We want to add a heavy engine hoist to the range: the wheeled floor crane with a column, an arm and legs. It's for truck garages and plant fitters who pull big diesels and gearboxes, often in yards with no power or air, so one person has to work it by hand. It should lift 2,400 kg with the hook 1 m out from the top of the column, arm level. For awkward jobs it must reach 1.6 m with 800 kg. At the short reach the hook has to come down to 0.5 m off the floor and go up to 1.65 m. It mustn't tip forward at any reach we allow, and it gets rolled about on concrete with the load hanging.

The person on the handle shouldn't push harder than 400 N at full load, or need more than 300 strokes for a full lift. Let go, and the load stays put. Coming down, it must never exceed 0.3 m/s, however clumsy the operator is. The legs have to slide under a chassis with 220 mm of clearance.

Put away, it should be no longer than 1.65 m and no taller than 1.8 m, and pass a 1 m doorway. I'd like it at 160 kg or less, because it goes in and out of vans. Expect oil, wet floors and knocks. We plan on 2,000 a year at a middle price: not the cheapest on the market, but garages must be able to afford it. Processes and suppliers are up to you.

---

**What the lift asks for**

I rate the short reach at 26.7 kN (2,720 kg), which leaves margin over 2,400 kg. The hardest moment for the lifting gear is with the arm right down. The hardest for frame and stability is with the arm level, when the hook is farthest out.

A chain hoist on a fixed beam is the simple alternative. With the hook at 1.65 m and even 0.3 m for the hoist above it, the beam stands at 1.95 m, over the 1.8 m allowed in storage. A pivoting boom pushed up by a hand-pumped ram folds down instead.

**Long in use, short in the van**

A fixed boom and fixed legs for 1.6 m reach need the front axle at least under the hook. With the wheel's radius that is 1.68 m before the rear wheels are counted, so both boom and legs telescope.

The boom has four reaches, each with its own leg position and load:

| Reach, mm | Load, kN | Legs out, mm | Hook behind front axle, mm |
|---|---|---|---|
| 1,200 | 26.7 | 170 | 283 |
| 1,403 | 17.8 | 470 | 379 |
| 1,606 | 13.3 | 670 | 375 |
| 1,809 | 8.9 | 850 | 351 |

The legs are 60 x 80 x 5 tube in 80 x 100 x 6 sleeves, splayed 6 degrees. The third row bends them most: 5.4 kN per wheel x 758 mm = 4.1 kNm, about 155 MPa in S355. The index holes are at mid-height of the side wall, where bending stress is lowest. A set screw enters the hole for each reach, and a welded shoe on the leg's tail takes up the play and stops at that screw.

**Getting under the chassis**

A 152 mm wheel below an 80 mm leg makes 232 mm, over the 220 allowed. The wheel therefore sits ahead of the leg in a fork, and nothing on the legs stands above 195 mm. Each front wheel carries about 11 kN, more than the 8.8 kN of the casters I buy for the rear, so the front wheels are our own iron castings on needle bearings.

**Ram and leverage**

The ram's eye is 420 mm out along the boom, so the hook moves about three times the stroke. Moving the eye outward would cut the force but lengthen the stroke, and the closed ram with it.

With the boom down, the ram's lever has shrunk to 258 mm and the load's is 949 mm: 26.7 x 949 / 258 = 98 kN. On a 48 mm bore that is 54 MPa. The overload valve opens at 60 MPa. At full stroke the 40 mm rod, taken as the whole 1,185 mm strut, would buckle at about 180 kN; the load there is 70 kN.

The pins at the ram's two ends are M24 fit bolts with 25 mm shanks, to stay below yield at 1.5 times the rated load, which is 147 kN on the ram. The upper one bends most. Half the load acts on a 21 mm arm, from the middle of the rod's half to the middle of a lug: 1.54 kNm, or about 1,010 MPa against 1,080. A 23 mm shank would see about 1,290.

**One person on the handle**

The plunger's size sets both effort and stroke count. The hand acts at 496 mm and the plunger at 27 mm, with a 30 mm stroke. At 2,400 kg:

- 10 mm plunger: 372 strokes, too many.
- 14 mm plunger: 400 N before any friction, too hard.
- 12 mm plunger: 294 N before friction and 259 strokes.

Oil under the piston holds the load. It returns through a 0.6 mm orifice, which limits the speed even with the release screw wide open. In the last millimetre of stroke the piston seal uncovers a 1 mm bypass hole, so further pumping only circulates oil.

**Keeping the column upright**

With the boom level, the load tips the mast forward with 26.7 kN x 0.80 m = 21.4 kNm. The 80 x 100 x 5 mast alone would see over 450 MPa at its foot, beyond S355. Two 60 x 6 straps run from the mast to the rear of the sleeves, about 300 mm behind the mast foot, and take about 36 kN each. Their pull adds to the load, so the mast presses on the cross tube with about 99 kN. That is why the cross tube has a 6 mm wall.

**Boom, extension and chain bolt**

The boom is a welded box of 6 mm sides, an 8 mm top, a floor and a sloping belly. Just ahead of the ram lugs it carries 19.4 kNm at about 200 MPa. The extension is 76.2 mm square tube with a 6.35 mm wall, at about 180 MPa beside a lock hole at the 1,606 mm reach. A 16 mm pin locks it. A catch screw, running in a slot of the boom's floor, keeps it from sliding out unpinned.

Spanning the extension from wall to wall, the chain bolt would bend at 26,700 x 70 / 4 / 482 = 970 MPa, close to the 1,080 MPa yield of class 12.9. I lower its hole until the drill grazes the floor, which then supports the bolt right up to the 20 mm chain slot.

**Making 2,000 a year**

- Tubes are sawn and drilled in jigs. Steel tubes welded in through both walls carry the clamping bolts, so the hollow sections are not crushed.
- Plates, straps and links are laser cut, and bent where needed. Most are 6 mm.
- The boom's bolt holes are drilled in line after welding.
- Wheels, valve base and ram foot are sand cast, which suits their shapes at this volume and asks for draft, fillets and machining stock.
- Cylinder, rod, piston, cap, barrel and plunger are turned. The rod is hardened, ground and chromed; the cylinder is honed.
- The hook is drop forged and proof loaded.
- The frame is powder coated after welding, so sliding fits need play: the extension has 2.4 mm in height and 5.8 mm in width.

Bought parts are the chain (grade 80, 13 x 39), casters, needle bearings, seals, balls, pins and bolts. The pins at the boom's pivot, the ram's two ends and the chain are class 12.9 fit bolts.

**Putting it together**

Base, legs, mast and boom are welded and coated first. The boom's floor and lugs are welded from below while it is open, and the belly closes it. The ram is built separately: balls and release screw, foot, cylinder, barrel and shell. The cap goes over the rod's tapered foot before the piston is screwed on, so its seals never pass the rod's eye. The ram is filled and its overload valve set against a gauge. Casters, legs, mast and straps follow, then ram, boom, extension, chain and handle.

**Check against the brief**

- 2,400 kg at 1 m: met by calculation, 2,720 kg at 1.2 m. 800 kg at 1.6 m: met, 907 kg at 1.81 m.
- Hook from 0.5 to 1.65 m: met, 0.45 to 1.86 m.
- Tipping forward: met only with the legs set as in the table, so missed. Nothing forces the operator to set them: an interlock that ties the arm's reach to the legs must be worked out.
- Rolling loaded: not shown. On a level floor a caster carries at most about 8 kN of its 8.8. On uneven concrete one can carry more: that load must be worked out before release, and stronger casters chosen if it is over.
- 400 N and 300 strokes: about 320 N with friction at 2,400 kg, and 259 strokes; to be tested.
- Load stays put: to be tested. Only oil holds it; there is no mechanical lock.
- 0.3 m/s: about 0.14 m/s at worst with the rated loads, boom down at the 1,606 mm reach; to be tested. With the most the ram can lift (see below), the pressure is the same at every reach and the 1,809 mm one is fastest, at 0.14 x √(31.1 / 13.3) x 1,809 / 1,606 = 0.24. A 0.8 mm orifice would allow 0.43. The price is a slow empty arm: with only about 0.7 kN on the piston, it takes some three minutes to sink.
- 220 mm clearance: met, 195 mm.
- Storage (1.65 m long, 1.8 m high, 1 m doorway): met. Length is 1,496 mm with the casters trailing, height about 1,585 mm, and width 904 mm with both casters swung out and the handle off.
- 160 kg: missed, about 184 kg before the boom, extension and legs are made stronger (see below). The thick legs, lugs and extension account for much of it. Question for the buyer: may it weigh more if the arm lifts off for the van?
- Oil, wet and knocks: coated or plated outside, except the pump's bare steel plunger and the front wheels' needle bearings and bushes; to be tested. The bearings have no seals in the model yet and need them.
- Price: not costed; the cost of a hoist at 2,000 a year must be worked out.

Weak spots: at 1.5 times the rated load with the boom down, the ram's upper pin is only 7% below yield, and the chain bolt has an estimated factor of only 1.6. Before release, a chain bolt in its extension must carry 42 kN, the most the ram can lift at 1,200 mm (26.7 x 109 / 70 = 41.6), and come out straight. The overload valve protects the ram, and only while it is pumped, so at the longer reaches only the load chart, whose plate isn't in the model yet, prevents overloading. The outlet ball shuts the valve off from the cylinder: taken on with the arm right up and lowered right down, the most the ram can lift puts 98 x 109 / 70 = 153 kN on the ram. The upper pin is then only 3% below yield, and the 84 MPa under the piston is over its seal's 70. Before release, the pin must carry 153 kN and come out straight, and the ram must get a seal rated for 84 MPa and hold that without leaking. With the arm right up, the ram can lift 26.7 x 109 / 70 x 1,200 / 1,606 = 31.1 kN at 1,606 mm, more than the extension stands. At 1,809 mm it is 27.6 kN, and once that load is lowered to level, the boom carries 27.6 x (1.809 - 0.475) = 36.8 kNm ahead of the ram lugs, about 380 MPa in S355. Boom, extension and legs must be strong enough for the most the ram can lift at every reach; mast, base and casters must be checked for it. The legs cock in their sleeves unless the front is blocked up before they are drawn out; a way for one person to do this must be worked out. Spanner room is tight at one mast bolt and one lower strap bolt, which must be moved if no standard spanner fits.

**Before release**

Three needs are missed, and the model that follows has no answer to them yet: an interlock between reach and legs; a boom, extension and legs that stand the most the ram can lift, with mast, base and casters checked for it; and the weight. The first two hold up its release, and so do the proofs of the chain bolt, the ram's upper pin and its seal, the casters' load on uneven concrete, the load chart's plate, the front wheel bearings' seals, and the buyer's answer on the weight.

design.py (build123d, millimetres) builds the pieces and their assembly, and ends with product, the parts list, where each made piece names the folder of its shop programs. Its other words: bodies: what moves as one, the first standing still; joins: how the copies of a body hold; joints: a tree, each at 0 in the pose drawn; flexible: thin and springy; stops: copies that meet at the end of a range; loops: pins that close a linkage; rolls: how it runs on the floor; springs: their two ends; order: each copy with the way it comes from, and how far; show: about six seconds of the product at work; along: threaded on before the wire is fixed; bends: pressed aside as the other moves; in_place: wound, tied or threaded where it sits; carries: the load of its use; yearly: how many are made in a year; spec: the ratings, loads, sizes and flows of such a product; turn: leaves its place by turning. Part 1 of 2:

FILE: design.py
"""Engine hoist, 3 ton, with telescoping legs and boom and a hand-pumped 12 ton ram."""
from math import acos, atan2, cos, degrees, hypot, radians, sin, sqrt, tan

from build123d import *

# Base
TUBE_W, TUBE_H, TUBE_R = 80, 100, 8
WALL, BASE_WALL, REAR_WALL = 5, 6, 4  # mast, sleeves and cross tube, rear beam
PLATE, BEND_R = 6, 8
BASE_Z, SPLAY, SLEEVE_X, SLEEVE_L = 145, 6, 211, 1200
REAR_OUT, NOTCH_L, NOTCH_H = 195, 100, 39
CROSS_Y, CROSS_H, VENT_D = -370, 75, 8
SCREW_BACK, SCREW_L = 45, 40
HOLE_12, HOLE_16, HOLE_20, HOLE_24, FLANGE_HOLE = 13, 17, 21.5, 25.5, 9  # M20 and M24 take DIN 609 fit bolts
CRUSH_D, CRUSH_WALL, CRUSH_HOLE, PIVOT_L = 31.75, 7, 32, 81  # 1 1/4 inch tube that carries bolts through the hollow sections
WELD_BEVEL = 3  # countersink round each of these tubes: its weld lies in it and is dressed flush
CASTER_OUT, CASTER_D, CASTER_W, TRAIL = 165, 102, 42, 30
# Legs and wheels
LEG_W, LEG_H, LEG_WALL, LEG_L = 60, 80, 5, 1110  # EN 10219 hollow section
SHOE_T, SHOE_W, SHOE_L = 5, 53, 200  # an angle on the leg's tail takes up the play in the sleeve and stops at the set screw
LEG_STEPS, INDEX_D = (170, 470, 670, 850), 22  # the set screw enters a hole in the leg, one for each reach of the boom
FORK_L, FORK_BACK_H, CHEEK_GAP, AXLE_AHEAD, AXLE_EDGE = 112, 95, 66, 84, 24
WHEEL_D, WHEEL_W, RIM, WEB, HUB_D, HUB_L, WHEEL_EDGE = 152, 48, 8, 12, 50, 64, 1.5
BEARING_ID, BEARING_OD, BEARING_L, BEARING_SEAT, BUSH_BORE, BUSH_PLAY = 25, 32, 38, 31.97, 16.5, 0.04  # needle bearing HK2538, its seat at the tight end of N6
# Mast and straps
MAST_Y, LEAN, PIVOT_Z, MAST_OVER = -364, 17, 1473, 55
FOOT_W, FOOT_L, FOOT_BOLT_X, FOOT_BOLT_BACK = 200, 118, 76, 8
BRACKET_T, BRACKET_R, BRACKET_DROP, WEB_FROM, WEB_L = 12, 25, 175, 42, 72
HOLDER_D, HOLDER_WALL, HOLDER_L, HOLDER_Z = 27, 2.5, 22, 458
STRAP_W, STRAP_Z, STRAP_AHEAD, STRAP_END, KNEE_OFF, STRAP_BEND_R = 60, 1265, 60, 36, 20, 15
# Boom, measured forward and upward from its pivot
DROOP, BOOM_GAP, BOOM_TAIL, BOOM_L, BOOM_TOP, BOOM_DEPTH = 3, 82, 60, 1130, 95, 152
ARM, ARM_DROP, LUG_T, LUG_FROM, KEEL, BELLY_FROM, BELLY_DROP = 420, 25, 20, 280, 50, 475, 24
TOP_T, TOP_UP, FLOOR_FROM, LUG_TAPER, PAD = 8, 85, 130, 70, 50
EXT, EXT_WALL, EXT_UP, EXT_TIP, EXT_L = 76.2, 6.35, 45, 1262, 1080  # 3 x 3 x 1/4 inch tube
LOCK_AT, LOCK_PITCH, LOCK_COUNT, LOCK_D, LOCK_L = 840, 203, 4, 16, 124  # one hole in the boom, four in the extension
CLIP_WIRE, CLIP_HOLE, CLIP_DOWN, BELLY_HOLE = 3, 3.5, 115, 19  # R-clip under the belly
CATCH_AT, CATCH_D, CATCH_HEAD, CATCH_SLOT = 198, 10, 16, 23  # a screw in the extension's tail runs in a slot of the boom's floor
REACH, CHAIN_UP, CHAIN_HOLE, SLOT_L, SLOT_W = 1200, 21.5, 17.5, 84, 20
WIRE, CHAIN_PITCH, CHAIN_W, LINKS, BEDDED = 13, 39, 44, 6, 0.4  # EN 818-2 chain, 18 wide inside
HOOK_PIN, HOOK_HOLE, EAR_D, EAR_W, CLEVIS_W, CLEVIS_DEPTH, CLEVIS_R, SPLIT_PIN = 12.7, 13, 26, 38, 14.5, 21, 3, 3.2
BOWL_R, BOWL_Z = 15, -56  # the hook's side outline
# Ram, measured along its axis from the foot bolt
RAM_Y, RAM_Z, CLOSED, STROKE = -400, 501, 700, 485
BORE, CYLINDER_D, ROD_D, FINE, RUN = 48, 58, 40, 1.5, 0.1
SHELL_D, SHELL_WALL, SHELL_TOP, FILLER_Z, FILLER_D = 84, 2, 592, 478, 7
CYLINDER_TOP, COLLAR_D, COLLAR_H, CAP_H, CAP_AF, SPIGOT = 607, 70, 26, 35, 55, 10
CYLINDER_THREADS, BREATHER_D, MOUTH_D, MOUTH_L = (18, 29), 2, 49, 32  # the breather lies in the widened mouth, where the seal can't touch it
BYPASS_D = 1  # limits the stroke; its inner edge is rounded for the seal
PISTON_L, STUD_D, STUD_L, STUD_TAPPED, STUD_DRILLED, DOME_R = 60, 24, 33, 38, 44, 22
PILOT_D, PILOT_L = 26, 6  # centres the piston on the rod
STUD_RELIEF, CUP_GROOVE = (-PILOT_L - 6, 6, 19.5), (14, 8.5, 38)  # z, width, root
FLANGE_W, FLANGE_L, FLANGE_T, SOLE_Z, SOLE_T, DRAFT = 118, 110, 7, 40, 10, 2
EYE_R, EYE_W, EYE_GAP = 21, 52, 20
FLANGE_BOLTS = [(-49, -43), (49, 43)]
# Valve base, measured from its underside
BOSS_D, BOSS_H, PUMP_Y, PUMP_W, PUMP_FRONT, LINK_X, LINK_Z, LINK_LUG = 96, 42, -62, 32, -79, 27, 27, 8
RECESS_D, RECESS_Z, FLOOR_Z, PUMP_FLOOR_Z, PUMP_THREAD, PUMP_TAPPED, WASHER_T, GASKET_T = 84.4, 37, 22, 24, 22, 15.5, 1.5, 2.5
GALLERY_X, GALLERY_Z, ANNULUS_R, OUTLET_Y, PORT, WELL, WELL_DEPTH = 4.5, 10, 34.5, -22, 4, 6.8, 6
GALLERY_D, PLUG_BALL, PLUG_WELL, PLUG_DEPTH = 4.2, 4.76, 5, 10  # a set screw presses a 3/16 inch ball into each gallery's mouth
RELEASE_X, RELEASE_Z, RELEASE_DEPTH, GLAND_D, STEM_D, LEVER_X, LEVER_L = -59, 16, 29, 10, 8, -100, 26
GLAND_L, GLAND_MOUTH, GLAND_MOUTH_L, RELEASE_TAPPED, RELEASE_PORT_L = 13.5, 12, 5, 22, 38
KEEPER_D, KEEPER_L, KEEPER_IN, KEEPER_Y, STEM_NECK, RELEASE_TURN = 2.5, 22, 3.7, 4.6, 6.5, 540  # a pin beside the stem's neck stops the release screw
ORIFICE = 0.6  # meters the oil on its way back: fully open, the rated load comes down at 0.09 m/s with the boom level
RELIEF_X, RELIEF_Y, RELIEF_DEPTH, RELIEF_WELL, RELIEF_SEAT, SPRING_L = 59, -27, 46, 10.2, 2.2, 23
SPRING_D, SPRING_WIRE, FOLLOWER_T = 9.8, 1.9, 3.5
# Pump
PLUNGER_D, PLUNGER_TOP, BARREL_D, BARREL_L, FLATS, FLATS_L, PUMP_ARM, PUMP_DOWN = 12, 8, 18, 61, 16, 10, 27, 17.6
TOP_LEAD, FOOT_LEAD, LEAD_R = (0.5, 1.5), (0.3, 1.1), 0.3  # width, length: the barrel's ISO 3601-2 lead-ins; the foot's is small, as its edge keeps the inlet ball in
LINK_L, LINK_W, LINK_T, LINK_GAP, SHEET, PIN_D, PIN_HOLE, SOCKET_GAP = 81, 16, 4, 11, 3, 8, 8.3, 14
SOCKET_D, SOCKET_WALL, SOCKET_UP, SOCKET_L, SOCKET_TAIL, STOP_X, STOP_D = 25, 2.2, 26, 66, 10, 4, 4
HANDLE_D, HANDLE_WALL, HANDLE_L, GRIP_D, GRIP_L = 20, 4, 542, 24, 76
BAYONET, BAYONET_W, BAYONET_X, TWIST = 7, 5, 2, 28
HEXAGONS = {8: (13, 5.3, 8), 10: (16, 6.4, 8.4), 12: (18, 7.5, 10.8), 16: (24, 10, 16), 20: (30, 12.5, 20), 24: (36, 15, 24)}  # flats, head, nut
WASHERS = {16: (30, 3), 20: (37, 3), 24: (44, 4)}  # outside, thickness
FIT_THREAD = {16: 27, 20: 30.5, 24: 36.5}  # DIN 609: thread length; the shank is 1 over size
E_CLIP = (7, 14, 0.9)  # DIN 6799 for the pump's pins: groove, outside, thickness

UP, DOWN = (Align.CENTER, Align.CENTER, Align.MIN), (Align.CENTER, Align.CENTER, Align.MAX)
POINT = tan(radians(31))  # depth of a 118 degree drill point on unit radius
TO_LEFT, TO_RIGHT, TO_FRONT = Rot(0, -90, 0), Rot(0, 90, 0), Rot(90, 0, 0)
SIDES = (-1, 1)


def sleeve_at(side):
    """Rear end of a sleeve; x points outward, so the left one lies upside down."""
    return Pos(side * SLEEVE_X, 0, BASE_Z) * Rot(0, 0, side * SPLAY) * Rot(0, 90 - 90 * side, 0)


def leg_at(side):
    """Front end of a leg; its shoe sets it up and outward in the sleeve."""
    return Pos(side * SHOE_T / 2 / cos(radians(SPLAY)), 0, SHOE_T / 2) * sleeve_at(side) * Pos(0, -LEG_TIP)


def set_screw_at(side, out):
    return sleeve_at(side) * Pos(-out, SCREW_BACK - SLEEVE_L) * TO_LEFT


def rear_at(side, out=0):
    return Pos(side * SLEEVE_X, 0, BASE_Z) * Rot(0, 0, side * SPLAY) * Pos(side * out, TUBE_W / 2)


def on_mast(z):
    return Pos(0, MAST_Y + (z - MAST_Z) * tan(radians(LEAN)), z)


def seated(ball, well, seat):
    """How far a ball's centre lies beyond the shoulder of its drilled well."""
    return (well - seat) / 2 * POINT - sqrt(ball**2 - seat**2) / 2


REAR_IN = SLEEVE_X / cos(radians(SPLAY)) - TUBE_W / 2 * tan(radians(SPLAY))
CROSS_HALF = SLEEVE_X - CROSS_Y * tan(radians(SPLAY)) - TUBE_W / 2 / cos(radians(SPLAY))
VENT_X = CROSS_HALF - 2
CROSS_TOP = BASE_Z - TUBE_H / 2 + CROSS_H
CASTER_Z = BASE_Z - TUBE_H / 2 + NOTCH_H - PLATE
LEG_TIP = SLEEVE_L + TUBE_W / 2 * tan(radians(SPLAY)) + 0.2
FORK = (sleeve_at(1) * Pos(0, -LEG_TIP)).position
SCREW_ON_LEG = (leg_at(1).inverse() * set_screw_at(1, 0)).position.Y
INDEX_HOLES, LEG_TRAVEL = [SCREW_ON_LEG + out for out in LEG_STEPS], LEG_L - SHOE_L - SCREW_ON_LEG - 6
FORK_TOP = BASE_Z + TUBE_H / 2 - WHEEL_D / 2
MAST_Z = CROSS_TOP + PLATE
MAST_L = (PIVOT_Z - MAST_Z) / cos(radians(LEAN))
STRAP_UP = (STRAP_Z - MAST_Z) / cos(radians(LEAN))
MAST = on_mast(MAST_Z) * Rot(-LEAN, 0, 0)
BOOM = on_mast(PIVOT_Z) * Rot(DROOP, 0, 0)
FLOOR_UP = EXT_UP - EXT / 2 - 0.5 - PLATE
BELLY_SLOPE = degrees(atan2(FLOOR_UP + BELLY_DROP, BOOM_L - BELLY_FROM))
EYE = (BOOM * Pos(0, -ARM, -ARM_DROP)).position
RAM_L = hypot(EYE.Y - RAM_Y, EYE.Z - RAM_Z)
RAM = Pos(0, RAM_Y, RAM_Z) * Rot(-degrees(atan2(EYE.Y - RAM_Y, EYE.Z - RAM_Z)), 0, 0)
VALVE = RAM * Pos(0, 0, SOLE_Z)
CYLINDER_Z, SHELL_Z = SOLE_Z + FLOOR_Z + WASHER_T, SOLE_Z + RECESS_Z + GASKET_T * 0.8
CYLINDER_L, SHELL_L, CAP_SEAT = CYLINDER_TOP - CYLINDER_Z, SHELL_TOP - SHELL_Z, CYLINDER_TOP - SHELL_TOP
ROD_L = CLOSED - SOLE_Z - FLOOR_Z - PISTON_L
PISTON = RAM * Pos(0, 0, RAM_L - ROD_L - PISTON_L)
CAP = RAM * Pos(0, 0, SHELL_TOP)
LINK_LEAN = degrees(acos((LINK_X - PUMP_ARM * cos(radians(PUMP_DOWN))) / LINK_L)) - 90
LINK = VALVE * Pos(LINK_X, PUMP_Y, LINK_Z) * Rot(0, LINK_LEAN, 0)
SOCKET = LINK * Pos(0, 0, LINK_L) * Rot(0, -LINK_LEAN - PUMP_DOWN, 0)
PLUNGER = SOCKET * Pos(-PUMP_ARM, 0) * Rot(0, PUMP_DOWN, 0)
PLUNGER_L = (VALVE.inverse() * PLUNGER).position.Z - PUMP_FLOOR_Z  # it ends its stroke on the pump's floor
HANDLE = SOCKET * Pos(STOP_X + BAYONET, 0, SOCKET_UP) * TO_LEFT
RELEASE_BALL_X = RELEASE_X + RELEASE_DEPTH + seated(6, WELL, PORT)
RELEASE = VALVE * Pos(RELEASE_BALL_X - 3, 0, RELEASE_Z) * TO_LEFT
STEM_L = RELEASE_BALL_X - 3 - LEVER_X + 2
RELIEF = VALVE * Pos(RELIEF_X - RELIEF_DEPTH - seated(4, RELIEF_WELL, RELIEF_SEAT), RELIEF_Y, GALLERY_Z) * TO_RIGHT
CHAIN = Pos((BOOM * Pos(0, -REACH, CHAIN_UP)).position)
TOP_LINK = CHAIN * Pos(0, 0, (16 + 1) / 2)
HOOK = TOP_LINK * Pos(0, 0, HOOK_PIN / 2 - LINKS * CHAIN_PITCH - (LINKS - 1) * BEDDED)
LOCK_HOLES, EXT_TRAVEL = [LOCK_AT - k * LOCK_PITCH for k in range(LOCK_COUNT)], (LOCK_COUNT - 1) * LOCK_PITCH

# The straps' middle planes: each runs from a knee on the sleeve to a knee on the mast
STRAP_FOOT = sleeve_at(1) * Pos(-TUBE_W / 2 - PLATE / 2, -STRAP_AHEAD) * TO_RIGHT
STRAP_HEAD = on_mast(STRAP_Z) * Pos(TUBE_W / 2 + PLATE / 2, 0) * TO_RIGHT
KNEE = STRAP_FOOT.position + (0, 0, KNEE_OFF)
STRAP_RUN = STRAP_HEAD.position - (0, 0, KNEE_OFF) - KNEE
STRAP = Plane(KNEE, STRAP_RUN, STRAP_RUN.cross(Vector(1, 0, 0).cross(STRAP_RUN)))

# Oil ways of the valve base: mouth, direction, drill, depth, thread, its depth
SUCTION_Y, RETURN_X = -sqrt(ANNULUS_R**2 - GALLERY_X**2), sqrt(ANNULUS_R**2 - RELIEF_Y**2)
INLET, OUTLET = (-GALLERY_X, PUMP_Y, PUMP_FLOOR_Z), (GALLERY_X, OUTLET_Y, FLOOR_Z)
RELEASE_MOUTH, RELIEF_MOUTH = (RELEASE_X, 0, RELEASE_Z), (RELIEF_X, RELIEF_Y, GALLERY_Z)
GALLERY_MOUTHS = [(s * GALLERY_X, PUMP_FRONT, GALLERY_Z) for s in SIDES]
SINK, BACK, RIGHT, LEFT = (0, 0, -1), (0, 1, 0), (1, 0, 0), (-1, 0, 0)
SEATS = [  # reamed, then coined with a ball; the narrow coined land is left out
    (INLET, SINK, PORT, PUMP_FLOOR_Z - GALLERY_Z, 0, 0),
    (OUTLET, SINK, PORT, FLOOR_Z - GALLERY_Z, 0, 0),
    ((RELIEF_X - RELIEF_DEPTH, RELIEF_Y, GALLERY_Z), LEFT, RELIEF_SEAT, RELIEF_X - RELIEF_DEPTH - GALLERY_X, 0, 0),
]
RELEASE_WAYS = [  # gland, chamber and seat; the seat is finished like the others
    (RELEASE_MOUTH, RIGHT, GLAND_D, GLAND_L, 0, 0),
    (RELEASE_MOUTH, RIGHT, WELL, RELEASE_DEPTH, 8, RELEASE_TAPPED),
    (RELEASE_MOUTH, RIGHT, PORT, RELEASE_PORT_L, 0, 0),
]
OIL_WAYS = [
    *[(mouth, BACK, PLUG_WELL, PLUG_DEPTH, 6, 8.4) for mouth in GALLERY_MOUTHS],  # plug wells
    (GALLERY_MOUTHS[0], BACK, GALLERY_D, SUCTION_Y - PUMP_FRONT, 0, 0),  # suction gallery
    (GALLERY_MOUTHS[1], BACK, GALLERY_D, OUTLET_Y - PUMP_FRONT, 0, 0),  # delivery gallery
    (RELIEF_MOUTH, LEFT, RELIEF_WELL, RELIEF_DEPTH, 12, 22),  # overload chamber
    *[(mouth, SINK, WELL, WELL_DEPTH, 0, 0) for mouth in (INLET, OUTLET)],  # ball wells
    ((GALLERY_X, PUMP_Y, PUMP_FLOOR_Z), SINK, PORT, PUMP_FLOOR_Z - GALLERY_Z, 0, 0),  # pump to delivery
    ((RELEASE_X + RELEASE_PORT_L - 1, 0, FLOOR_Z), SINK, ORIFICE, FLOOR_Z - RELEASE_Z - 1, 0, 0),  # cylinder to release
    ((-GALLERY_X, SUCTION_Y, RECESS_Z), SINK, PORT, RECESS_Z - GALLERY_Z, 0, 0),  # reservoir to suction
    ((-ANNULUS_R, 0, RECESS_Z), SINK, PORT, RECESS_Z - RELEASE_Z, 0, 0),  # release to reservoir
    ((RETURN_X, RELIEF_Y, RECESS_Z), SINK, PORT, RECESS_Z - GALLERY_Z, 0, 0),  # overload to reservoir
]
KEEPER = Pos(RELEASE_X + KEEPER_IN, KEEPER_Y)
GLAND_CONE = (GLAND_MOUTH - GLAND_D) / 2 / tan(radians(30))  # lead-in for the O-ring


def tube_section(w, h, wall):
    """Rectangular hollow section."""
    with BuildSketch() as section:
        RectangleRounded(w, h, TUBE_R)
        RectangleRounded(w - 2 * wall, h - 2 * wall, TUBE_R - wall, mode=Mode.SUBTRACT)
    return section.sketch


def turned(profile):
    """Solid of revolution about z from (radius, z) points."""
    with BuildPart() as part:
        with BuildSketch(Plane.XZ):
            Polygon(*profile, align=None)
        revolve()
    return part.part


def ring(bore, outside, length):
    return turned([(bore / 2, 0), (outside / 2, 0), (outside / 2, length), (bore / 2, length)])


def groove(z, width, root):
    """What a grooving tool removes from the outside."""
    return turned([(root / 2, z), (root, z), (root, z + width), (root / 2, z + width)])


def drilled(d, depth):
    """What a twist drill removes, along +z."""
    return turned([(0, 0), (d / 2, 0), (d / 2, depth), (0, depth + d / 2 * POINT)])


def weld_hole(across):
    """For a tube that is welded in through both walls, along z."""
    r, half = CRUSH_HOLE / 2, across / 2
    return turned([(0, -half), (r + WELD_BEVEL, -half), (r, WELD_BEVEL - half), (r, half - WELD_BEVEL), (r + WELD_BEVEL, half), (0, half)])


# ---------------------------------------------------------------- base and legs
def make_sleeve():
    with BuildPart() as sleeve:
        with BuildSketch(Plane.XZ):
            add(tube_section(TUBE_W, TUBE_H, BASE_WALL))
        extrude(amount=SLEEVE_L)
        with Locations(Pos(0, -STRAP_AHEAD) * TO_LEFT):
            add(weld_hole(TUBE_W), mode=Mode.SUBTRACT)
        with Locations(Pos(0, SCREW_BACK - SLEEVE_L) * TO_LEFT):
            Cylinder(HOLE_12 / 2, TUBE_W, align=UP, mode=Mode.SUBTRACT)
    return sleeve.part


def make_rear_tube(side):
    with BuildPart() as tube:
        with BuildSketch(Plane.YZ.offset(REAR_OUT)):
            add(tube_section(TUBE_W, TUBE_H, REAR_WALL))
        extrude(amount=-REAR_OUT - REAR_IN - TUBE_W)
        split(bisect_by=Plane(Pos(-REAR_IN, 0) * Rot(0, 0, -SPLAY) * TO_RIGHT))
        with BuildSketch(Plane.XZ.shift_origin((REAR_OUT, 0, -TUBE_H / 2))):  # room for the caster
            Polygon((0, 0), (0, NOTCH_H), (-NOTCH_L, NOTCH_H), (-NOTCH_L - NOTCH_H, 0), align=None)
        extrude(amount=TUBE_W, both=True, mode=Mode.SUBTRACT)
    return tube.part if side > 0 else tube.part.mirror(Plane.YZ)


def make_caster_plate():
    with BuildPart() as plate:
        with BuildLine(Plane.XZ):
            knee, drop = REAR_OUT - CASTER_OUT - NOTCH_L, NOTCH_H - PLATE * sqrt(0.5)
            FilletPolyline((REAR_OUT - CASTER_OUT, 0), (knee, 0), (knee - drop, -drop), radius=BEND_R + PLATE)
        make_brake_formed(PLATE, TUBE_W, side=Side.RIGHT)
        with Locations((0, -TUBE_W / 2)):
            Hole(HOLE_16 / 2)
    return plate.part


def make_cross_tube():
    with BuildPart() as tube:
        with BuildSketch(Plane.YZ):
            add(tube_section(TUBE_H, CROSS_H, BASE_WALL))
        extrude(amount=CROSS_HALF + TUBE_W, both=True)
        for side in SIDES:
            split(bisect_by=Plane(Pos(side * CROSS_HALF, 0) * Rot(0, 0, side * SPLAY) * Rot(0, -90 * side, 0)))
        with Locations((0, FOOT_BOLT_BACK)), GridLocations(2 * FOOT_BOLT_X, 0, 2, 1):
            add(weld_hole(CROSS_H), mode=Mode.SUBTRACT)
        with Locations(Plane.XZ), GridLocations(2 * VENT_X, 0, 2, 1):
            Cylinder(VENT_D / 2, TUBE_H, align=UP, mode=Mode.SUBTRACT)
    return tube.part

def make_crush_tube():
    return ring(CRUSH_D - 2 * CRUSH_WALL, CRUSH_D, TUBE_W)


def make_short_crush_tube():
    return ring(CRUSH_D - 2 * CRUSH_WALL, CRUSH_D, CROSS_H)


def make_leg():
    with BuildPart() as leg:
        with BuildSketch(Plane.XZ.offset(-LEG_L)):
            add(tube_section(LEG_W, LEG_H, LEG_WALL))
        extrude(amount=LEG_L + TUBE_W)
        split(bisect_by=Plane(Rot(0, 0, -SPLAY) * Rot(-90, 0, 0)))  # mitre: the wheel runs straight ahead
        with Locations([Pos(0, y) * TO_LEFT for y in INDEX_HOLES]):
            Cylinder(INDEX_D / 2, LEG_W, align=UP, mode=Mode.SUBTRACT)
    return leg.part


def make_leg_shoe():
    with BuildPart() as shoe:
        with BuildLine(Plane.XZ):
            FilletPolyline((0, SHOE_W), (0, 0), (SHOE_W, 0), radius=TUBE_R + SHOE_T)
        make_brake_formed(SHOE_T, SHOE_L, side=Side.RIGHT)
    return shoe.part


def make_fork_top():
    with BuildPart() as top:  # its back covers the leg's end, which is welded to it all round
        with BuildLine(Plane.YZ):
            FilletPolyline((0, -FORK_BACK_H), (0, 0), (-FORK_L, 0), radius=BEND_R + PLATE)
        make_brake_formed(PLATE, TUBE_W, side=Side.RIGHT)
    return top.part


def make_fork_cheek():
    back, front, top, cut = AXLE_AHEAD - PLATE, AXLE_AHEAD - FORK_L + 2, FORK_TOP - PLATE, 40
    with BuildPart() as cheek:
        with BuildSketch(Plane.YZ) as outline:
            Polygon((front, -AXLE_EDGE), (back - cut, -AXLE_EDGE), (back, cut - AXLE_EDGE), (back, top), (front, top), align=None)
            fillet([outline.vertices().sort_by_distance(p)[0] for p in ((back, top), (front, -AXLE_EDGE))], BEND_R)
            Circle(HOLE_16 / 2, mode=Mode.SUBTRACT)
        extrude(amount=PLATE / 2, both=True)
    return cheek.part

def wheel_casting(stock=0):
    rim, hub, slope = WHEEL_D / 2 - RIM, HUB_D / 2, tan(radians(5))
    with BuildPart() as wheel:
        with BuildSketch(Plane.XZ) as section:
            Polygon((0, 0), (WHEEL_D / 2 + stock * 1.3, 0), (WHEEL_D / 2 + stock, WHEEL_W / 2), (rim + (WHEEL_W - WEB) / 2 * slope, WHEEL_W / 2),
                    (rim, WEB / 2), (hub, WEB / 2), (hub - ((HUB_L - WEB) / 2 + stock) * slope, HUB_L / 2 + stock), (0, HUB_L / 2 + stock), align=None)
            fillet(section.vertices().group_by(Axis.Y)[1], 6)
            mirror(about=Plane.XZ)
        revolve()
    return wheel.part


def make_wheel():
    with BuildPart() as wheel:
        add(wheel_casting())
        chamfer([e for e in wheel.edges().filter_by(GeomType.CIRCLE) if e.radius == WHEEL_D / 2 and abs(e.arc_center.Z) > 1], WHEEL_EDGE)
        with Locations((0, 0, HUB_L / 2)):
            CounterBoreHole(BEARING_ID / 2 + 1, BEARING_SEAT / 2, (HUB_L + BEARING_L) / 2)
            Cone(BEARING_SEAT / 2, BEARING_SEAT / 2 + 1, 3, align=DOWN, mode=Mode.SUBTRACT)  # lead-in for the bearing
    return wheel.part


def make_axle_bush():
    with BuildPart() as bush:
        add(ring(BUSH_BORE, BEARING_ID - BUSH_PLAY, CHEEK_GAP))
        chamfer(bush.edges().filter_by(GeomType.CIRCLE).sort_by(SortBy.RADIUS)[-2:], 0.8)
    return bush.part


# ---------------------------------------------------------------- mast and straps
def make_mast():
    with BuildPart() as mast:
        with BuildSketch(Plane.XY.offset(MAST_L + MAST_OVER)):
            add(tube_section(TUBE_W, TUBE_H, WALL))
        extrude(amount=-MAST_L - MAST_OVER - TUBE_H)
        split(bisect_by=Plane(Rot(LEAN, 0, 0)))
        with Locations([Pos(0, 0, up) * TO_LEFT for up in (MAST_L, STRAP_UP)]):
            add(weld_hole(TUBE_W), mode=Mode.SUBTRACT)
    return mast.part


def make_mast_foot():
    with BuildPart() as foot:
        with BuildSketch():
            with Locations((0, (FOOT_L - TUBE_H) / 2)):
                RectangleRounded(FOOT_W, FOOT_L, 3)
            with Locations((0, FOOT_BOLT_BACK)), GridLocations(2 * FOOT_BOLT_X, 0, 2, 1):
                Circle(HOLE_16 / 2, mode=Mode.SUBTRACT)
        extrude(amount=PLATE)
    return foot.part


def make_pivot_bush():
    return ring(HOLE_20, CRUSH_D, PIVOT_L)


def mast_face(z):
    """The mast's front face at a height, seen from the ram's foot bolt."""
    return on_mast(z).position.Y - TUBE_H / 2 / cos(radians(LEAN)) - RAM_Y, z - RAM_Z


HEEL = Vector(*mast_face(RAM_Z - BRACKET_DROP))
BRACKET_EDGE = degrees(atan2(HEEL.Y, HEEL.X) - acos(BRACKET_R / HEEL.length))  # direction of the front edge's normal


def make_ram_bracket():
    shoulder = Vector(*mast_face(RAM_Z + 4))
    top = degrees(atan2(shoulder.Y, shoulder.X) + acos(BRACKET_R / shoulder.length))
    with BuildPart() as bracket:
        with BuildSketch(Plane.YZ):
            with BuildLine():
                nose = CenterArc((0, 0), BRACKET_R, top, 360 + BRACKET_EDGE - top)
                Polyline(nose @ 1, HEEL, shoulder, nose @ 0)
            make_face()
            Circle(HOLE_24 / 2, mode=Mode.SUBTRACT)
        extrude(amount=BRACKET_T / 2, both=True)
    return bracket.part


def make_bracket_web():
    with BuildPart() as web:
        Box(TUBE_W - 2 * BRACKET_T, WEB_L, PLATE, align=(Align.CENTER, Align.MIN, Align.MIN))
    return web.part


def make_handle_holder():
    return ring(HOLDER_D - 2 * HOLDER_WALL, HOLDER_D, HOLDER_L)


def bent_strap(side):
    """Flat bar with two bends; the lower one is skewed, so the foot lies on the splayed sleeve."""
    with BuildPart() as strap:
        with BuildSketch(Plane.XY.offset(-PLATE / 2)), Locations((STRAP_RUN.length / 2, 0)):
            Rectangle(STRAP_RUN.length + 2 * STRAP_W, STRAP_W)
        extrude(amount=PLATE)
        for knee, way, bolt in ((0, -1, STRAP_FOOT), (STRAP_RUN.length, 1, STRAP_HEAD)):
            tab = Plane(STRAP.location.inverse() * bolt)
            line, angle = Vector(0, 0, 1).cross(tab.z_dir).normalized(), Vector(0, 0, 1).get_angle(tab.z_dir)
            onward, radius = Vector(line.Y, -line.X) * (way if line.Y > 0 else -way), STRAP_BEND_R + PLATE / 2
            start = Vector(knee, 0) - onward * radius * tan(radians(angle / 2))
            split(bisect_by=Plane(start, z_dir=-onward))
            edge = strap.faces().sort_by_distance(start)[0]
            hinge = Axis(start + (0, 0, radius * line.cross(onward).Z), line)
            revolve(edge, hinge, angle)
            run = Vector(way, 0).rotate(Axis((0, 0, 0), line), angle)
            extrude(edge.rotate(hinge, angle), 2 * (KNEE_OFF + STRAP_END), dir=run)
            split(bisect_by=Plane(tab.origin + run * STRAP_END, z_dir=-run))
    return strap.part if side > 0 else strap.part.mirror(Plane.XZ)


def strap_holes(side):
    flip = lambda v: Vector(v.X, side * v.Y, v.Z)
    return [Plane(flip(tab.origin), z_dir=flip(tab.z_dir)) for tab in (Plane(STRAP.location.inverse() * bolt) for bolt in (STRAP_FOOT, STRAP_HEAD))]


def make_strap(side):
    with BuildPart() as strap:
        add(bent_strap(side))
        with Locations(strap_holes(side)):
            Hole(HOLE_16 / 2, PLATE)
    return strap.part


def strap_at(side):
    flip = lambda v: Vector(side * v.X, v.Y, v.Z)
    return Plane(flip(STRAP.origin), flip(STRAP.x_dir), flip(STRAP.z_dir)).location


# ---------------------------------------------------------------- boom
# The bolt holes of sides, lugs and pads are drilled in line once the boom is welded
def boom_side_blank():
    with BuildPart() as side:
        with BuildSketch(Plane.YZ) as outline:
            Polygon((BOOM_TAIL, BOOM_TOP), (-BOOM_L, BOOM_TOP), (-BOOM_L, FLOOR_UP - PLATE), (-BELLY_FROM, -KEEL), (-LUG_FROM, -KEEL),
                    (BOOM_TAIL, BOOM_TOP - BOOM_DEPTH), align=None)
            fillet(outline.vertices().group_by(Axis.X)[-1], 10)
        extrude(amount=PLATE / 2, both=True)
    return side.part


def make_boom_side():
    with BuildPart() as side:
        add(boom_side_blank())
        with Locations(TO_LEFT):
            Hole(HOLE_20 / 2)
        with Locations(Pos(0, -ARM, -ARM_DROP) * TO_LEFT):
            Hole(HOLE_24 / 2)
    return side.part


def boom_flange(start, thickness):
    with BuildPart() as flange:
        with BuildSketch():
            with Locations((0, -start)):
                Rectangle(BOOM_GAP, BOOM_L - start, align=(Align.CENTER, Align.MAX))
            with Locations((0, -LOCK_AT)):
                Circle(HOLE_16 / 2, mode=Mode.SUBTRACT)
        extrude(amount=thickness)
    return flange.part


def make_boom_top():
    return boom_flange(10 - BOOM_TAIL, TOP_T)


def make_boom_floor():
    with BuildPart() as floor:
        add(boom_flange(FLOOR_FROM, PLATE))
        with BuildSketch(), Locations((0, -CATCH_AT - EXT_TRAVEL / 2)):
            SlotCenterToCenter(EXT_TRAVEL, CATCH_SLOT, rotation=90)
        extrude(amount=PLATE, mode=Mode.SUBTRACT)
    return floor.part


def make_boom_belly():
    with BuildPart() as belly:
        Box(BOOM_GAP, hypot(BOOM_L - BELLY_FROM, FLOOR_UP + BELLY_DROP), PLATE, align=(Align.CENTER, Align.MIN, Align.MAX))
        with Locations((0, (BOOM_L - LOCK_AT) / cos(radians(BELLY_SLOPE)))):
            Hole(BELLY_HOLE / 2)
    return belly.part


def lug_blank():
    with BuildPart() as lug:
        with BuildSketch(Plane.YZ):
            tail = LUG_TAPER - LUG_FROM
            Polygon((tail, FLOOR_UP), (-BELLY_FROM, FLOOR_UP), (-BELLY_FROM, -KEEL), (-LUG_FROM, -KEEL), (tail, FLOOR_UP - 8), align=None)
        extrude(amount=LUG_T / 2, both=True)
    return lug.part


def make_ram_lug():
    with BuildPart() as lug:
        add(lug_blank())
        with Locations(Pos(0, -ARM, -ARM_DROP) * TO_LEFT):
            Hole(HOLE_24 / 2)
    return lug.part


def pad_blank():
    with BuildPart() as pad:  # doubles the boom's side round the pivot bolt
        with BuildSketch(Plane.YZ):
            RectangleRounded(PAD, PAD, 10)
        extrude(amount=PLATE / 2, both=True)
    return pad.part


def make_pivot_pad():
    with BuildPart() as pad:
        add(pad_blank())
        with Locations(TO_LEFT):
            Hole(HOLE_20 / 2)
    return pad.part


def make_extension():
    with BuildPart() as tube:
        with BuildSketch(Plane.XZ.offset(EXT_TIP)):
            add(tube_section(EXT, EXT, EXT_WALL))
        extrude(amount=-EXT_L)
        with Locations([(0, -u) for u in LOCK_HOLES]):
            Hole(HOLE_16 / 2)
        with Locations((0, -CATCH_AT)):
            Cylinder(CATCH_D / 2, EXT, align=DOWN, mode=Mode.SUBTRACT)
        with Locations(Pos(0, -REACH, CHAIN_UP - EXT_UP) * TO_LEFT):  # the drill grazes the floor, which beds the chain bolt up to the slot
            Hole(CHAIN_HOLE / 2)
        with BuildSketch(), Locations((0, -REACH)):  # the chain swings in this slot
            SlotOverall(SLOT_L, SLOT_W, rotation=90)
        extrude(amount=-EXT, mode=Mode.SUBTRACT)
    return tube.part


LOCK_PIN = [(0, -LOCK_L), (LOCK_D / 2 - 2, -LOCK_L), (LOCK_D / 2, 4 - LOCK_L), (LOCK_D / 2, 0), (11, 0), (12, 1), (12, 15), (10, 17), (0, 17)]


def make_lock_pin():
    with BuildPart() as pin:
        add(turned(LOCK_PIN))
        with Locations(Pos(0, 0, -CLIP_DOWN) * TO_FRONT):
            Hole(CLIP_HOLE / 2)
    return pin.part


def hook_forging():
    bowl = [(-(BOWL_R + deep) * cos(radians(turn)), BOWL_Z - (BOWL_R + deep) * sin(radians(turn)), turn, deep, wide)
            for turn, deep, wide in ((-40, 15.5, 10.5), (0, 18, 11), (45, 15.5, 11), (90, 12, 10.5), (135, 9.5, 8.5))]
    sections = [(0, -4, 0, 17.5, 8.5), (0, -17, 0, 18.5, 9), (-8, -27, -28, 16.5, 10), *bowl, (26, -63, 150, 7, 6), (34, -52, 150, 4.5, 4)]  # y, z, turn, half depth, half width
    with BuildPart() as hook:
        for y, z, turn, deep, wide in sections:
            with BuildSketch(Plane(Pos(0, y, z) * Rot(turn, 0, 0))):
                Ellipse(deep, wide, rotation=90)
                split(bisect_by=Plane.YZ)
        loft()
        mirror(about=Plane.YZ)
        with Locations((0, *sections[-1][:2])):
            Sphere(sections[-1][3] + 0.3)
        with BuildSketch() as ear:
            Polygon((0, -EAR_W / 2 - 2.5), (EAR_D / 2, -EAR_W / 2 + 1.5), (EAR_D / 2, EAR_W / 2 - 1.5), (0, EAR_W / 2 + 2.5), align=None)
            fillet(ear.vertices().group_by(Axis.X)[-1], 3)
        revolve(axis=Axis.Y)
    return hook.part


def make_hook():
    with BuildPart() as hook:
        add(hook_forging())
        with BuildSketch(Plane.YZ):
            RectangleRounded(CLEVIS_W, 2 * CLEVIS_DEPTH, CLEVIS_R)
        extrude(amount=EAR_D, both=True, mode=Mode.SUBTRACT)
        with Locations(TO_FRONT):
            Hole(HOOK_HOLE / 2, EAR_W)
    return hook.part


# ---------------------------------------------------------------- ram, filled to its plug with 0.95 l of ISO VG 32 oil
def foot_casting(stock=0):
    top, root = SOLE_Z + stock, SOLE_Z - SOLE_T
    with BuildPart() as foot:
        with BuildSketch(Plane.YZ):
            with BuildLine():
                nose = CenterArc((0, 0), EYE_R, 195, 150)
                Polyline(nose @ 1, (EYE_R + 10, root), (-EYE_R - 10, root), nose @ 0)
            make_face()
        extrude(amount=EYE_W, both=True)
        with BuildSketch(Plane.XZ) as lugs:
            with Locations((0, root)):
                Trapezoid(EYE_W + 2, root + EYE_R, 90 - DRAFT, rotation=180, align=(Align.CENTER, Align.MIN))
            with Locations((0, -EYE_R)):
                Trapezoid(EYE_GAP + 3, root + EYE_R - 3, 90 - DRAFT, align=(Align.CENTER, Align.MIN), mode=Mode.SUBTRACT)
            fillet(lugs.vertices().group_by(Axis.Y)[1], 9)
        extrude(amount=EYE_W, both=True, mode=Mode.INTERSECT)
        with BuildSketch(Plane.XY.offset(root)):
            RectangleRounded(FLANGE_W - 1, FLANGE_L - 1, 10)
        extrude(amount=top - root, taper=-DRAFT)
        fillet([e for e in foot.edges().filter_by_position(Axis.Z, root - 0.01, root + 0.01) if abs(e.center().X) < 30 and abs(e.center().Y) < 40], 3)
    return foot.part


def make_ram_foot():
    with BuildPart() as foot:
        add(foot_casting())
        with Locations(TO_LEFT):
            Hole(HOLE_24 / 2)
        with Locations(FLANGE_BOLTS):
            Hole(FLANGE_HOLE / 2)
    return foot.part


def base_casting(stock=0):
    with BuildPart() as base:
        with BuildSketch() as body:
            Circle(BOSS_D / 2)
            with Locations((0, PUMP_FRONT)):
                RectangleRounded(PUMP_W, 60, 6, align=(Align.CENTER, Align.MIN))
            fillet([v for v in body.vertices() if -50 < v.Y < -40], 4)
        extrude(amount=BOSS_H + stock, taper=DRAFT)
        for x, y, z, w, h, r in ((RELEASE_X + 15, 0, RELEASE_Z + 11, 30, 24, 9), (RELIEF_X - 20, RELIEF_Y, GALLERY_Z + 11, 40, 24, 9),
                                 (LINK_X - 9, PUMP_Y, LINK_Z + 10, 40, LINK_LUG + 2.6, 3)):  # release boss, overload boss, link lug
            before = base.part
            with BuildPart() as boss:
                with BuildSketch(), Locations((x, y)):
                    Rectangle(w, h)
                extrude(amount=z, taper=DRAFT)
                fillet(boss.edges().group_by(Axis.Z)[-1].filter_by(Axis.X), r)
            fillet([e for e in new_edges(before, boss.part, combined=base.part) if e.center().Z > 0.1], 2 if y > PUMP_Y else 1.5)
        with BuildSketch():
            RectangleRounded(FLANGE_W, FLANGE_L, 10)
            with Locations((LINK_X - PUMP_W / 2, PUMP_FRONT)):
                RectangleRounded(2 * LINK_X, 50, 6, align=(Align.CENTER, Align.MIN))
        extrude(amount=FLANGE_T, taper=DRAFT)
        with BuildSketch(Plane.XZ):  # cove round the foot of the boss
            Rectangle(BOSS_D / 2 + 2.5, FLANGE_T + 3, align=(Align.MIN, Align.MIN))
            with Locations((BOSS_D / 2 + 2.5, FLANGE_T + 3.2)):
                Circle(3, mode=Mode.SUBTRACT)
        revolve()
        if stock:
            extrude(base.faces().sort_by(Axis.Z)[0], stock, taper=-DRAFT)
    return base.part


def make_valve_base():
    with BuildPart() as base:
        add(base_casting())
        add(turned([(0, FLOOR_Z), (CYLINDER_D / 2, FLOOR_Z), (CYLINDER_D / 2, RECESS_Z), (RECESS_D / 2, RECESS_Z), (RECESS_D / 2, BOSS_H), (0, BOSS_H)]),
            mode=Mode.SUBTRACT)
        with Locations((0, PUMP_Y, BOSS_H)):
            CounterBoreHole((PUMP_THREAD - FINE) / 2, PUMP_THREAD / 2, PUMP_TAPPED, BOSS_H - PUMP_FLOOR_Z)
        for mouth, way, d, depth, thread, tapped in RELEASE_WAYS + OIL_WAYS + SEATS:
            with Locations(Plane(mouth, z_dir=way)):
                add(drilled(d, depth), mode=Mode.SUBTRACT)
                if thread:
                    Cylinder(thread / 2, tapped, align=UP, mode=Mode.SUBTRACT)
        with Locations(Plane(RELEASE_MOUTH, z_dir=RIGHT)):
            add(turned([(0, 0), (GLAND_MOUTH / 2, 0), (GLAND_MOUTH / 2, GLAND_MOUTH_L), (GLAND_D / 2, GLAND_MOUTH_L + GLAND_CONE), (0, GLAND_MOUTH_L + GLAND_CONE)]),
                mode=Mode.SUBTRACT)
        with Locations(KEEPER):
            add(drilled(KEEPER_D, KEEPER_L + 2), mode=Mode.SUBTRACT)
        with Locations(FLANGE_BOLTS):
            Hole(FLANGE_HOLE / 2)
        with Locations(Pos(LINK_X, PUMP_Y, LINK_Z) * TO_FRONT):
            Hole(PIN_HOLE / 2, LINK_GAP / 2 + 1)
    return base.part


BREATHER_Z = SHELL_TOP - SPIGOT - 4 - CYLINDER_Z  # joins the room above the piston to the reservoir
BYPASS_Z = CYLINDER_L - PISTON_L + CUP_GROOVE[0]  # just under the seal's lip when the piston meets the cap
MOUTH = [(MOUTH_D / 2 + 0.5, CYLINDER_L), (MOUTH_D / 2, CYLINDER_L - 1.5), (MOUTH_D / 2, CYLINDER_L - MOUTH_L), (BORE / 2, CYLINDER_L - MOUTH_L - 2)]

def make_cylinder():
    outside = CYLINDER_D / 2  # at full stroke the seal uncovers the bypass and the oil returns to the reservoir; the cap retains the piston
    with BuildPart() as cylinder:
        add(turned([(BORE / 2, 0), (outside - 1, 0), (outside, 1), (outside, CYLINDER_L - 1), (outside - 1, CYLINDER_L), *MOUTH]))
        for z, d in ((BREATHER_Z, BREATHER_D), (BYPASS_Z, BYPASS_D)):
            with Locations(Pos(0, 0, z) * TO_FRONT):
                Cylinder(d / 2, CYLINDER_D, align=UP, mode=Mode.SUBTRACT)
    return cylinder.part


SHELL_LEAD = [(SHELL_D / 2 - SHELL_WALL + 0.8, SHELL_L), (SHELL_D / 2 - SHELL_WALL, SHELL_L - 2.4)]  # lead-in for the cap's O-ring


def make_shell():
    with BuildPart() as shell:
        add(turned([(SHELL_D / 2 - SHELL_WALL, 0), (SHELL_D / 2, 0), (SHELL_D / 2, SHELL_L), *SHELL_LEAD]))
        with Locations(Pos(0, 0, FILLER_Z - SHELL_Z) * TO_FRONT):
            Cylinder(FILLER_D / 2, SHELL_D, align=UP, mode=Mode.SUBTRACT)
    return shell.part


SHOULDER_R, SHOULDER_H, SPIGOT_D = 12, 12, SHELL_D - 2 * SHELL_WALL - 0.4
CAP_GROOVES = [(-7, 4, 75), (19, 4, ROD_D + 4.8), (28, 4, ROD_D + 6)]  # z, width, root: shell O-ring, rod O-ring, wiper


def make_cap():
    with BuildPart() as cap:
        with BuildSketch(Plane.XZ):
            with BuildLine():
                Polyline((COLLAR_D / 2, SHOULDER_H), (COLLAR_D / 2, COLLAR_H - 2), (COLLAR_D / 2 - 2, COLLAR_H), (ROD_D / 2, COLLAR_H), (ROD_D / 2, CAP_SEAT),
                         (CYLINDER_D / 2, CAP_SEAT), (CYLINDER_D / 2, -SPIGOT), (SPIGOT_D / 2 - 0.5, -SPIGOT), (SPIGOT_D / 2, 1.5 - SPIGOT),
                         (SPIGOT_D / 2, 0), (SHELL_D / 2, 0), (SHELL_D / 2, 1))
                RadiusArc((SHELL_D / 2, 1), (COLLAR_D / 2, SHOULDER_H), -SHOULDER_R)
            make_face()
        revolve()
        with BuildSketch(Plane.XY.offset(COLLAR_H)):
            RegularPolygon(CAP_AF / 2, 6, major_radius=False)
            Circle(ROD_D / 2, mode=Mode.SUBTRACT)
        extrude(amount=CAP_H - COLLAR_H)
        add(groove(*CAP_GROOVES[0]), mode=Mode.SUBTRACT)
        for z, width, root in CAP_GROOVES[1:]:
            with Locations((0, 0, z)):
                Cylinder(root / 2, width, align=UP, mode=Mode.SUBTRACT)
    return cap.part


ROD_R, PILOT_R = (ROD_D - RUN) / 2, (PILOT_D - 0.04) / 2

ROD_FOOT = [(STUD_D / 2 - 2, -STUD_L), (STUD_D / 2, 2 - STUD_L), (STUD_D / 2, -PILOT_L), (PILOT_R, -PILOT_L), (PILOT_R, 0), (ROD_R - 1, 0), (ROD_R, 3)]


def make_rod():
    dome = sqrt(DOME_R**2 - ROD_R**2)  # the cap goes on over the tapered foot, so its seals never pass the eye
    with BuildPart() as rod:
        with BuildSketch(Plane.XZ):
            with BuildLine():
                Polyline((0, ROD_L + DOME_R), (0, -STUD_L), *ROD_FOOT, (ROD_R, ROD_L + dome))
                RadiusArc((ROD_R, ROD_L + dome), (0, ROD_L + DOME_R), -DOME_R)
            make_face()
        revolve()
        add(groove(*STUD_RELIEF), mode=Mode.SUBTRACT)
        with Locations(Pos(0, 0, ROD_L) * TO_LEFT):
            Hole(HOLE_24 / 2)
    return rod.part


PISTON_R = (BORE - RUN) / 2
PISTON_OUTLINE = [(15, 0), (15, 5), (PISTON_R - 1, 5), (PISTON_R, 6), (PISTON_R, PISTON_L - 0.5), (PISTON_R - 0.5, PISTON_L)]
PILOT_BORE = [(PILOT_D / 2 + 0.5, PISTON_L), (PILOT_D / 2, PISTON_L - 0.5), (PILOT_D / 2, PISTON_L - PILOT_L - 1)]


def make_piston():
    with BuildPart() as piston:  # its nose lands on the base and leaves the ports open
        add(turned([(0, 0), *PISTON_OUTLINE, *PILOT_BORE, (0, PILOT_BORE[-1][1])]))
        add(groove(*CUP_GROOVE), mode=Mode.SUBTRACT)
        with Locations(Pos(0, 0, PISTON_L) * Rot(180, 0, 0)):
            add(drilled(STUD_D - 3, STUD_DRILLED), mode=Mode.SUBTRACT)
            Cylinder(STUD_D / 2, STUD_TAPPED, align=UP, mode=Mode.SUBTRACT)
    return piston.part


FOOT_TOP = BOSS_H - PUMP_FLOOR_Z - WASHER_T
TOP_MOUTH = [(PLUNGER_D / 2 + TOP_LEAD[0], BARREL_L), (PLUNGER_D / 2, BARREL_L - TOP_LEAD[1])]
FOOT_MOUTH = [(PLUNGER_D / 2 + FOOT_LEAD[0], 0), (PLUNGER_D / 2, FOOT_LEAD[1])]
BARREL = [FOOT_MOUTH[0], (10, 0), (10, 3), (PUMP_THREAD / 2, 4), (PUMP_THREAD / 2, FOOT_TOP - 1), (PUMP_THREAD / 2 - 1, FOOT_TOP), (BARREL_D / 2, FOOT_TOP),
          (BARREL_D / 2, BARREL_L - 0.5), (BARREL_D / 2 - 0.5, BARREL_L), *TOP_MOUTH, FOOT_MOUTH[1]]


def make_barrel():
    with BuildPart() as barrel:
        add(turned(BARREL))
        fillet(barrel.edges().filter_by(GeomType.CIRCLE).sort_by(SortBy.RADIUS)[:4], LEAD_R)  # both edges of each lead-in
        with Locations((0, 0, BARREL_L)), GridLocations(0, FLATS + BARREL_D, 1, 2):  # spanner flats
            Box(BARREL_D, BARREL_D, FLATS_L, align=DOWN, mode=Mode.SUBTRACT)
    return barrel.part


PLUNGER_R, PLUNGER_GROOVE = (PLUNGER_D - 0.04) / 2, (4 - PLUNGER_L, 3.9, 9)  # z, width, root: O-ring and back-up ring
PLUNGER_CORD, BACKUP_T = 1.8, 1.4


def make_plunger():
    with BuildPart() as plunger:
        with Locations((0, 0, -PLUNGER_L)):
            Cylinder(PLUNGER_R, PLUNGER_L + PLUNGER_TOP, align=UP)
        chamfer(plunger.edges().filter_by(GeomType.CIRCLE), 0.8)
        add(groove(*PLUNGER_GROOVE), mode=Mode.SUBTRACT)
        with Locations(TO_FRONT):
            Hole(PIN_HOLE / 2)
    return plunger.part


def make_pump_link():
    wide, narrow = (LINK_GAP + LINK_T) / 2, (SOCKET_GAP - LINK_T) / 2 - 0.3
    with BuildPart() as link:
        with BuildSketch(Plane.YZ):
            with BuildLine():
                FilletPolyline((wide, -LINK_W), (wide, 18), (narrow, 34), (narrow, LINK_L + LINK_W), radius=2 * LINK_T)
                offset(amount=LINK_T / 2)
            make_face()
        extrude(amount=LINK_W, both=True)
        with BuildSketch(Plane.XZ):
            with Locations((0, LINK_L / 2)):
                SlotCenterToCenter(LINK_L, LINK_W, rotation=90)
            with Locations((0, 0), (0, LINK_L)):
                Circle(PIN_HOLE / 2, mode=Mode.SUBTRACT)
        extrude(amount=LINK_W, both=True, mode=Mode.INTERSECT)
    return link.part


def make_socket_tube():
    with BuildPart() as tube:
        add(ring(SOCKET_D - 2 * SOCKET_WALL, SOCKET_D, SOCKET_L))
        with Locations(Pos(0, 0, SOCKET_TAIL - STOP_X) * TO_FRONT):
            Hole(STOP_D / 2)
    return tube.part


def make_socket_cheek():
    top, under = SOCKET_UP - sqrt(SOCKET_D**2 - SOCKET_GAP**2) / 2, 9
    with BuildPart() as cheek:
        with BuildSketch(Plane.XZ) as outline:
            Polygon((SOCKET_TAIL, -under), (SOCKET_TAIL, top), (SOCKET_TAIL - SOCKET_L + 2, top), (SOCKET_TAIL - SOCKET_L + 10, -under), align=None)
            fillet(outline.vertices().group_by(Axis.Y)[0], 4)
            with Locations((0, 0), (-PUMP_ARM, 0)):
                Circle(PIN_HOLE / 2, mode=Mode.SUBTRACT)
        extrude(amount=SHEET / 2, both=True)
    return cheek.part


def make_handle():
    with BuildPart() as handle:
        add(ring(HANDLE_D - 2 * HANDLE_WALL, HANDLE_D, HANDLE_L))
        for turn in (0, 180):  # bayonet slots for the socket's pin
            with BuildSketch(Plane(Rot(0, 0, turn + TWIST / 2) * TO_FRONT)) as slot:
                with Locations((0, BAYONET)):
                    SlotCenterToCenter(2 * BAYONET_X, BAYONET_W)
                with Locations((BAYONET_X, 0)):
                    SlotCenterToCenter(2 * BAYONET, BAYONET_W, rotation=90)
            extrude(amount=HANDLE_D, mode=Mode.SUBTRACT)
    return handle.part


def make_grip():
    with BuildPart() as grip:
        Cylinder(GRIP_D / 2, GRIP_L, align=UP)
        fillet(grip.edges().sort_by(Axis.Z)[-1], 3)
        Cylinder(HANDLE_D / 2 - 0.4, GRIP_L - 3, align=UP, mode=Mode.SUBTRACT)
    return grip.part


GLAND_Z = RELEASE_BALL_X - 3 - RELEASE_X
# The gland's shoulder meets the keeper pin when the screw has been backed off by its full turn
SHOULDER_Z = GLAND_Z - KEEPER_IN - KEEPER_D / 2 - RELEASE_TURN / 360 * 1.25
STEM = [(2, 0), (2.5, 0.5), (2.5, 3), (4, 4.5), (4, SHOULDER_Z - 5), (GLAND_D / 2 - 0.05, SHOULDER_Z - 5), (GLAND_D / 2 - 0.05, SHOULDER_Z),
        (STEM_D / 2 + 0.04, SHOULDER_Z), (STEM_D / 2 + 0.04, STEM_L - 1), (STEM_D / 2 - 0.5, STEM_L)]  # knurled where the lever is pressed on
STEM_RELIEF, STEM_GROOVE, STEM_WAIST = (SHOULDER_Z - 7, 2, 6.2), (SHOULDER_Z - 3.9, 2.1, 7.6), (SHOULDER_Z, 15, STEM_NECK)  # z, width, root


def make_release_screw():
    with BuildPart() as screw:
        add(turned([(0, 0), *STEM, (0, STEM_L)]))
        add([groove(*g) for g in (STEM_RELIEF, STEM_GROOVE, STEM_WAIST)], mode=Mode.SUBTRACT)
    return screw.part


HUB_BALL, END_BALL, NECK_D, LEVER_HOLE = 9.5, 7.5, 10, 12.5


def lever_forging():
    with BuildPart() as lever:
        with BuildSketch(Plane.XZ) as profile:
            Circle(HUB_BALL)
            Rectangle(NECK_D, LEVER_L, align=(Align.CENTER, Align.MIN))
            with Locations((0, LEVER_L)):
                Circle(END_BALL)
            fillet([v for v in profile.vertices() if abs(v.X - NECK_D / 2) < 0.01], 3)
            split(bisect_by=Plane.YZ)
        revolve()
    return lever.part


def make_release_lever():
    with BuildPart() as lever:
        add(lever_forging())
        with Locations(Pos(HUB_BALL, 0) * TO_LEFT):
            add(drilled(STEM_D, LEVER_HOLE), mode=Mode.SUBTRACT)
    return lever.part


FOLLOWER = [(0, 2 * sqrt(2)), (2 * sqrt(2) - 1.3, 1.3), (4.75, 1.3), (4.75, 1.3 + FOLLOWER_T), (2.75, 1.3 + FOLLOWER_T), (2.75, 11), (0, 11)]


def make_follower():
    return turned(FOLLOWER)


def make_relief_spring():
    return ring(SPRING_D - 2 * SPRING_WIRE, SPRING_D, SPRING_L)  # set by its screw to open at 60 MPa


def make_filler_plug():
    neck = FILLER_D / 2 + 0.5
    with BuildPart() as plug:
        add(turned([(0, -6), (neck - 0.9, -6), (neck + 0.5, -3.2), (neck, -2.5), (neck, 0), (5.5, 0), (5.5, 3), (0, 3)]))
        fillet(plug.edges().sort_by(Axis.Z)[-1], 2)
    return plug.part


# ---------------------------------------------------------------- bought parts
def hexagon(flats, height):
    corner, edge = flats / sqrt(3), 0.062 * flats
    with BuildPart() as part:
        with BuildSketch():
            RegularPolygon(corner, 6)
        extrude(amount=height)
        add(turned([(0, 0), (flats / 2 - 0.2, 0), (corner + 0.2, edge), (corner + 0.2, height - edge), (flats / 2 - 0.2, height), (0, height)]), mode=Mode.INTERSECT)
    return part.part


def shank(d, length):
    return turned([(0, -length), (d / 2 - 0.6, -length), (d / 2, 0.6 - length), (d / 2, 0), (0, 0)])


def make_bolt(d, length):
    with BuildPart() as bolt:
        add([hexagon(*HEXAGONS[d][:2]), shank(d, length)])
    return bolt.part
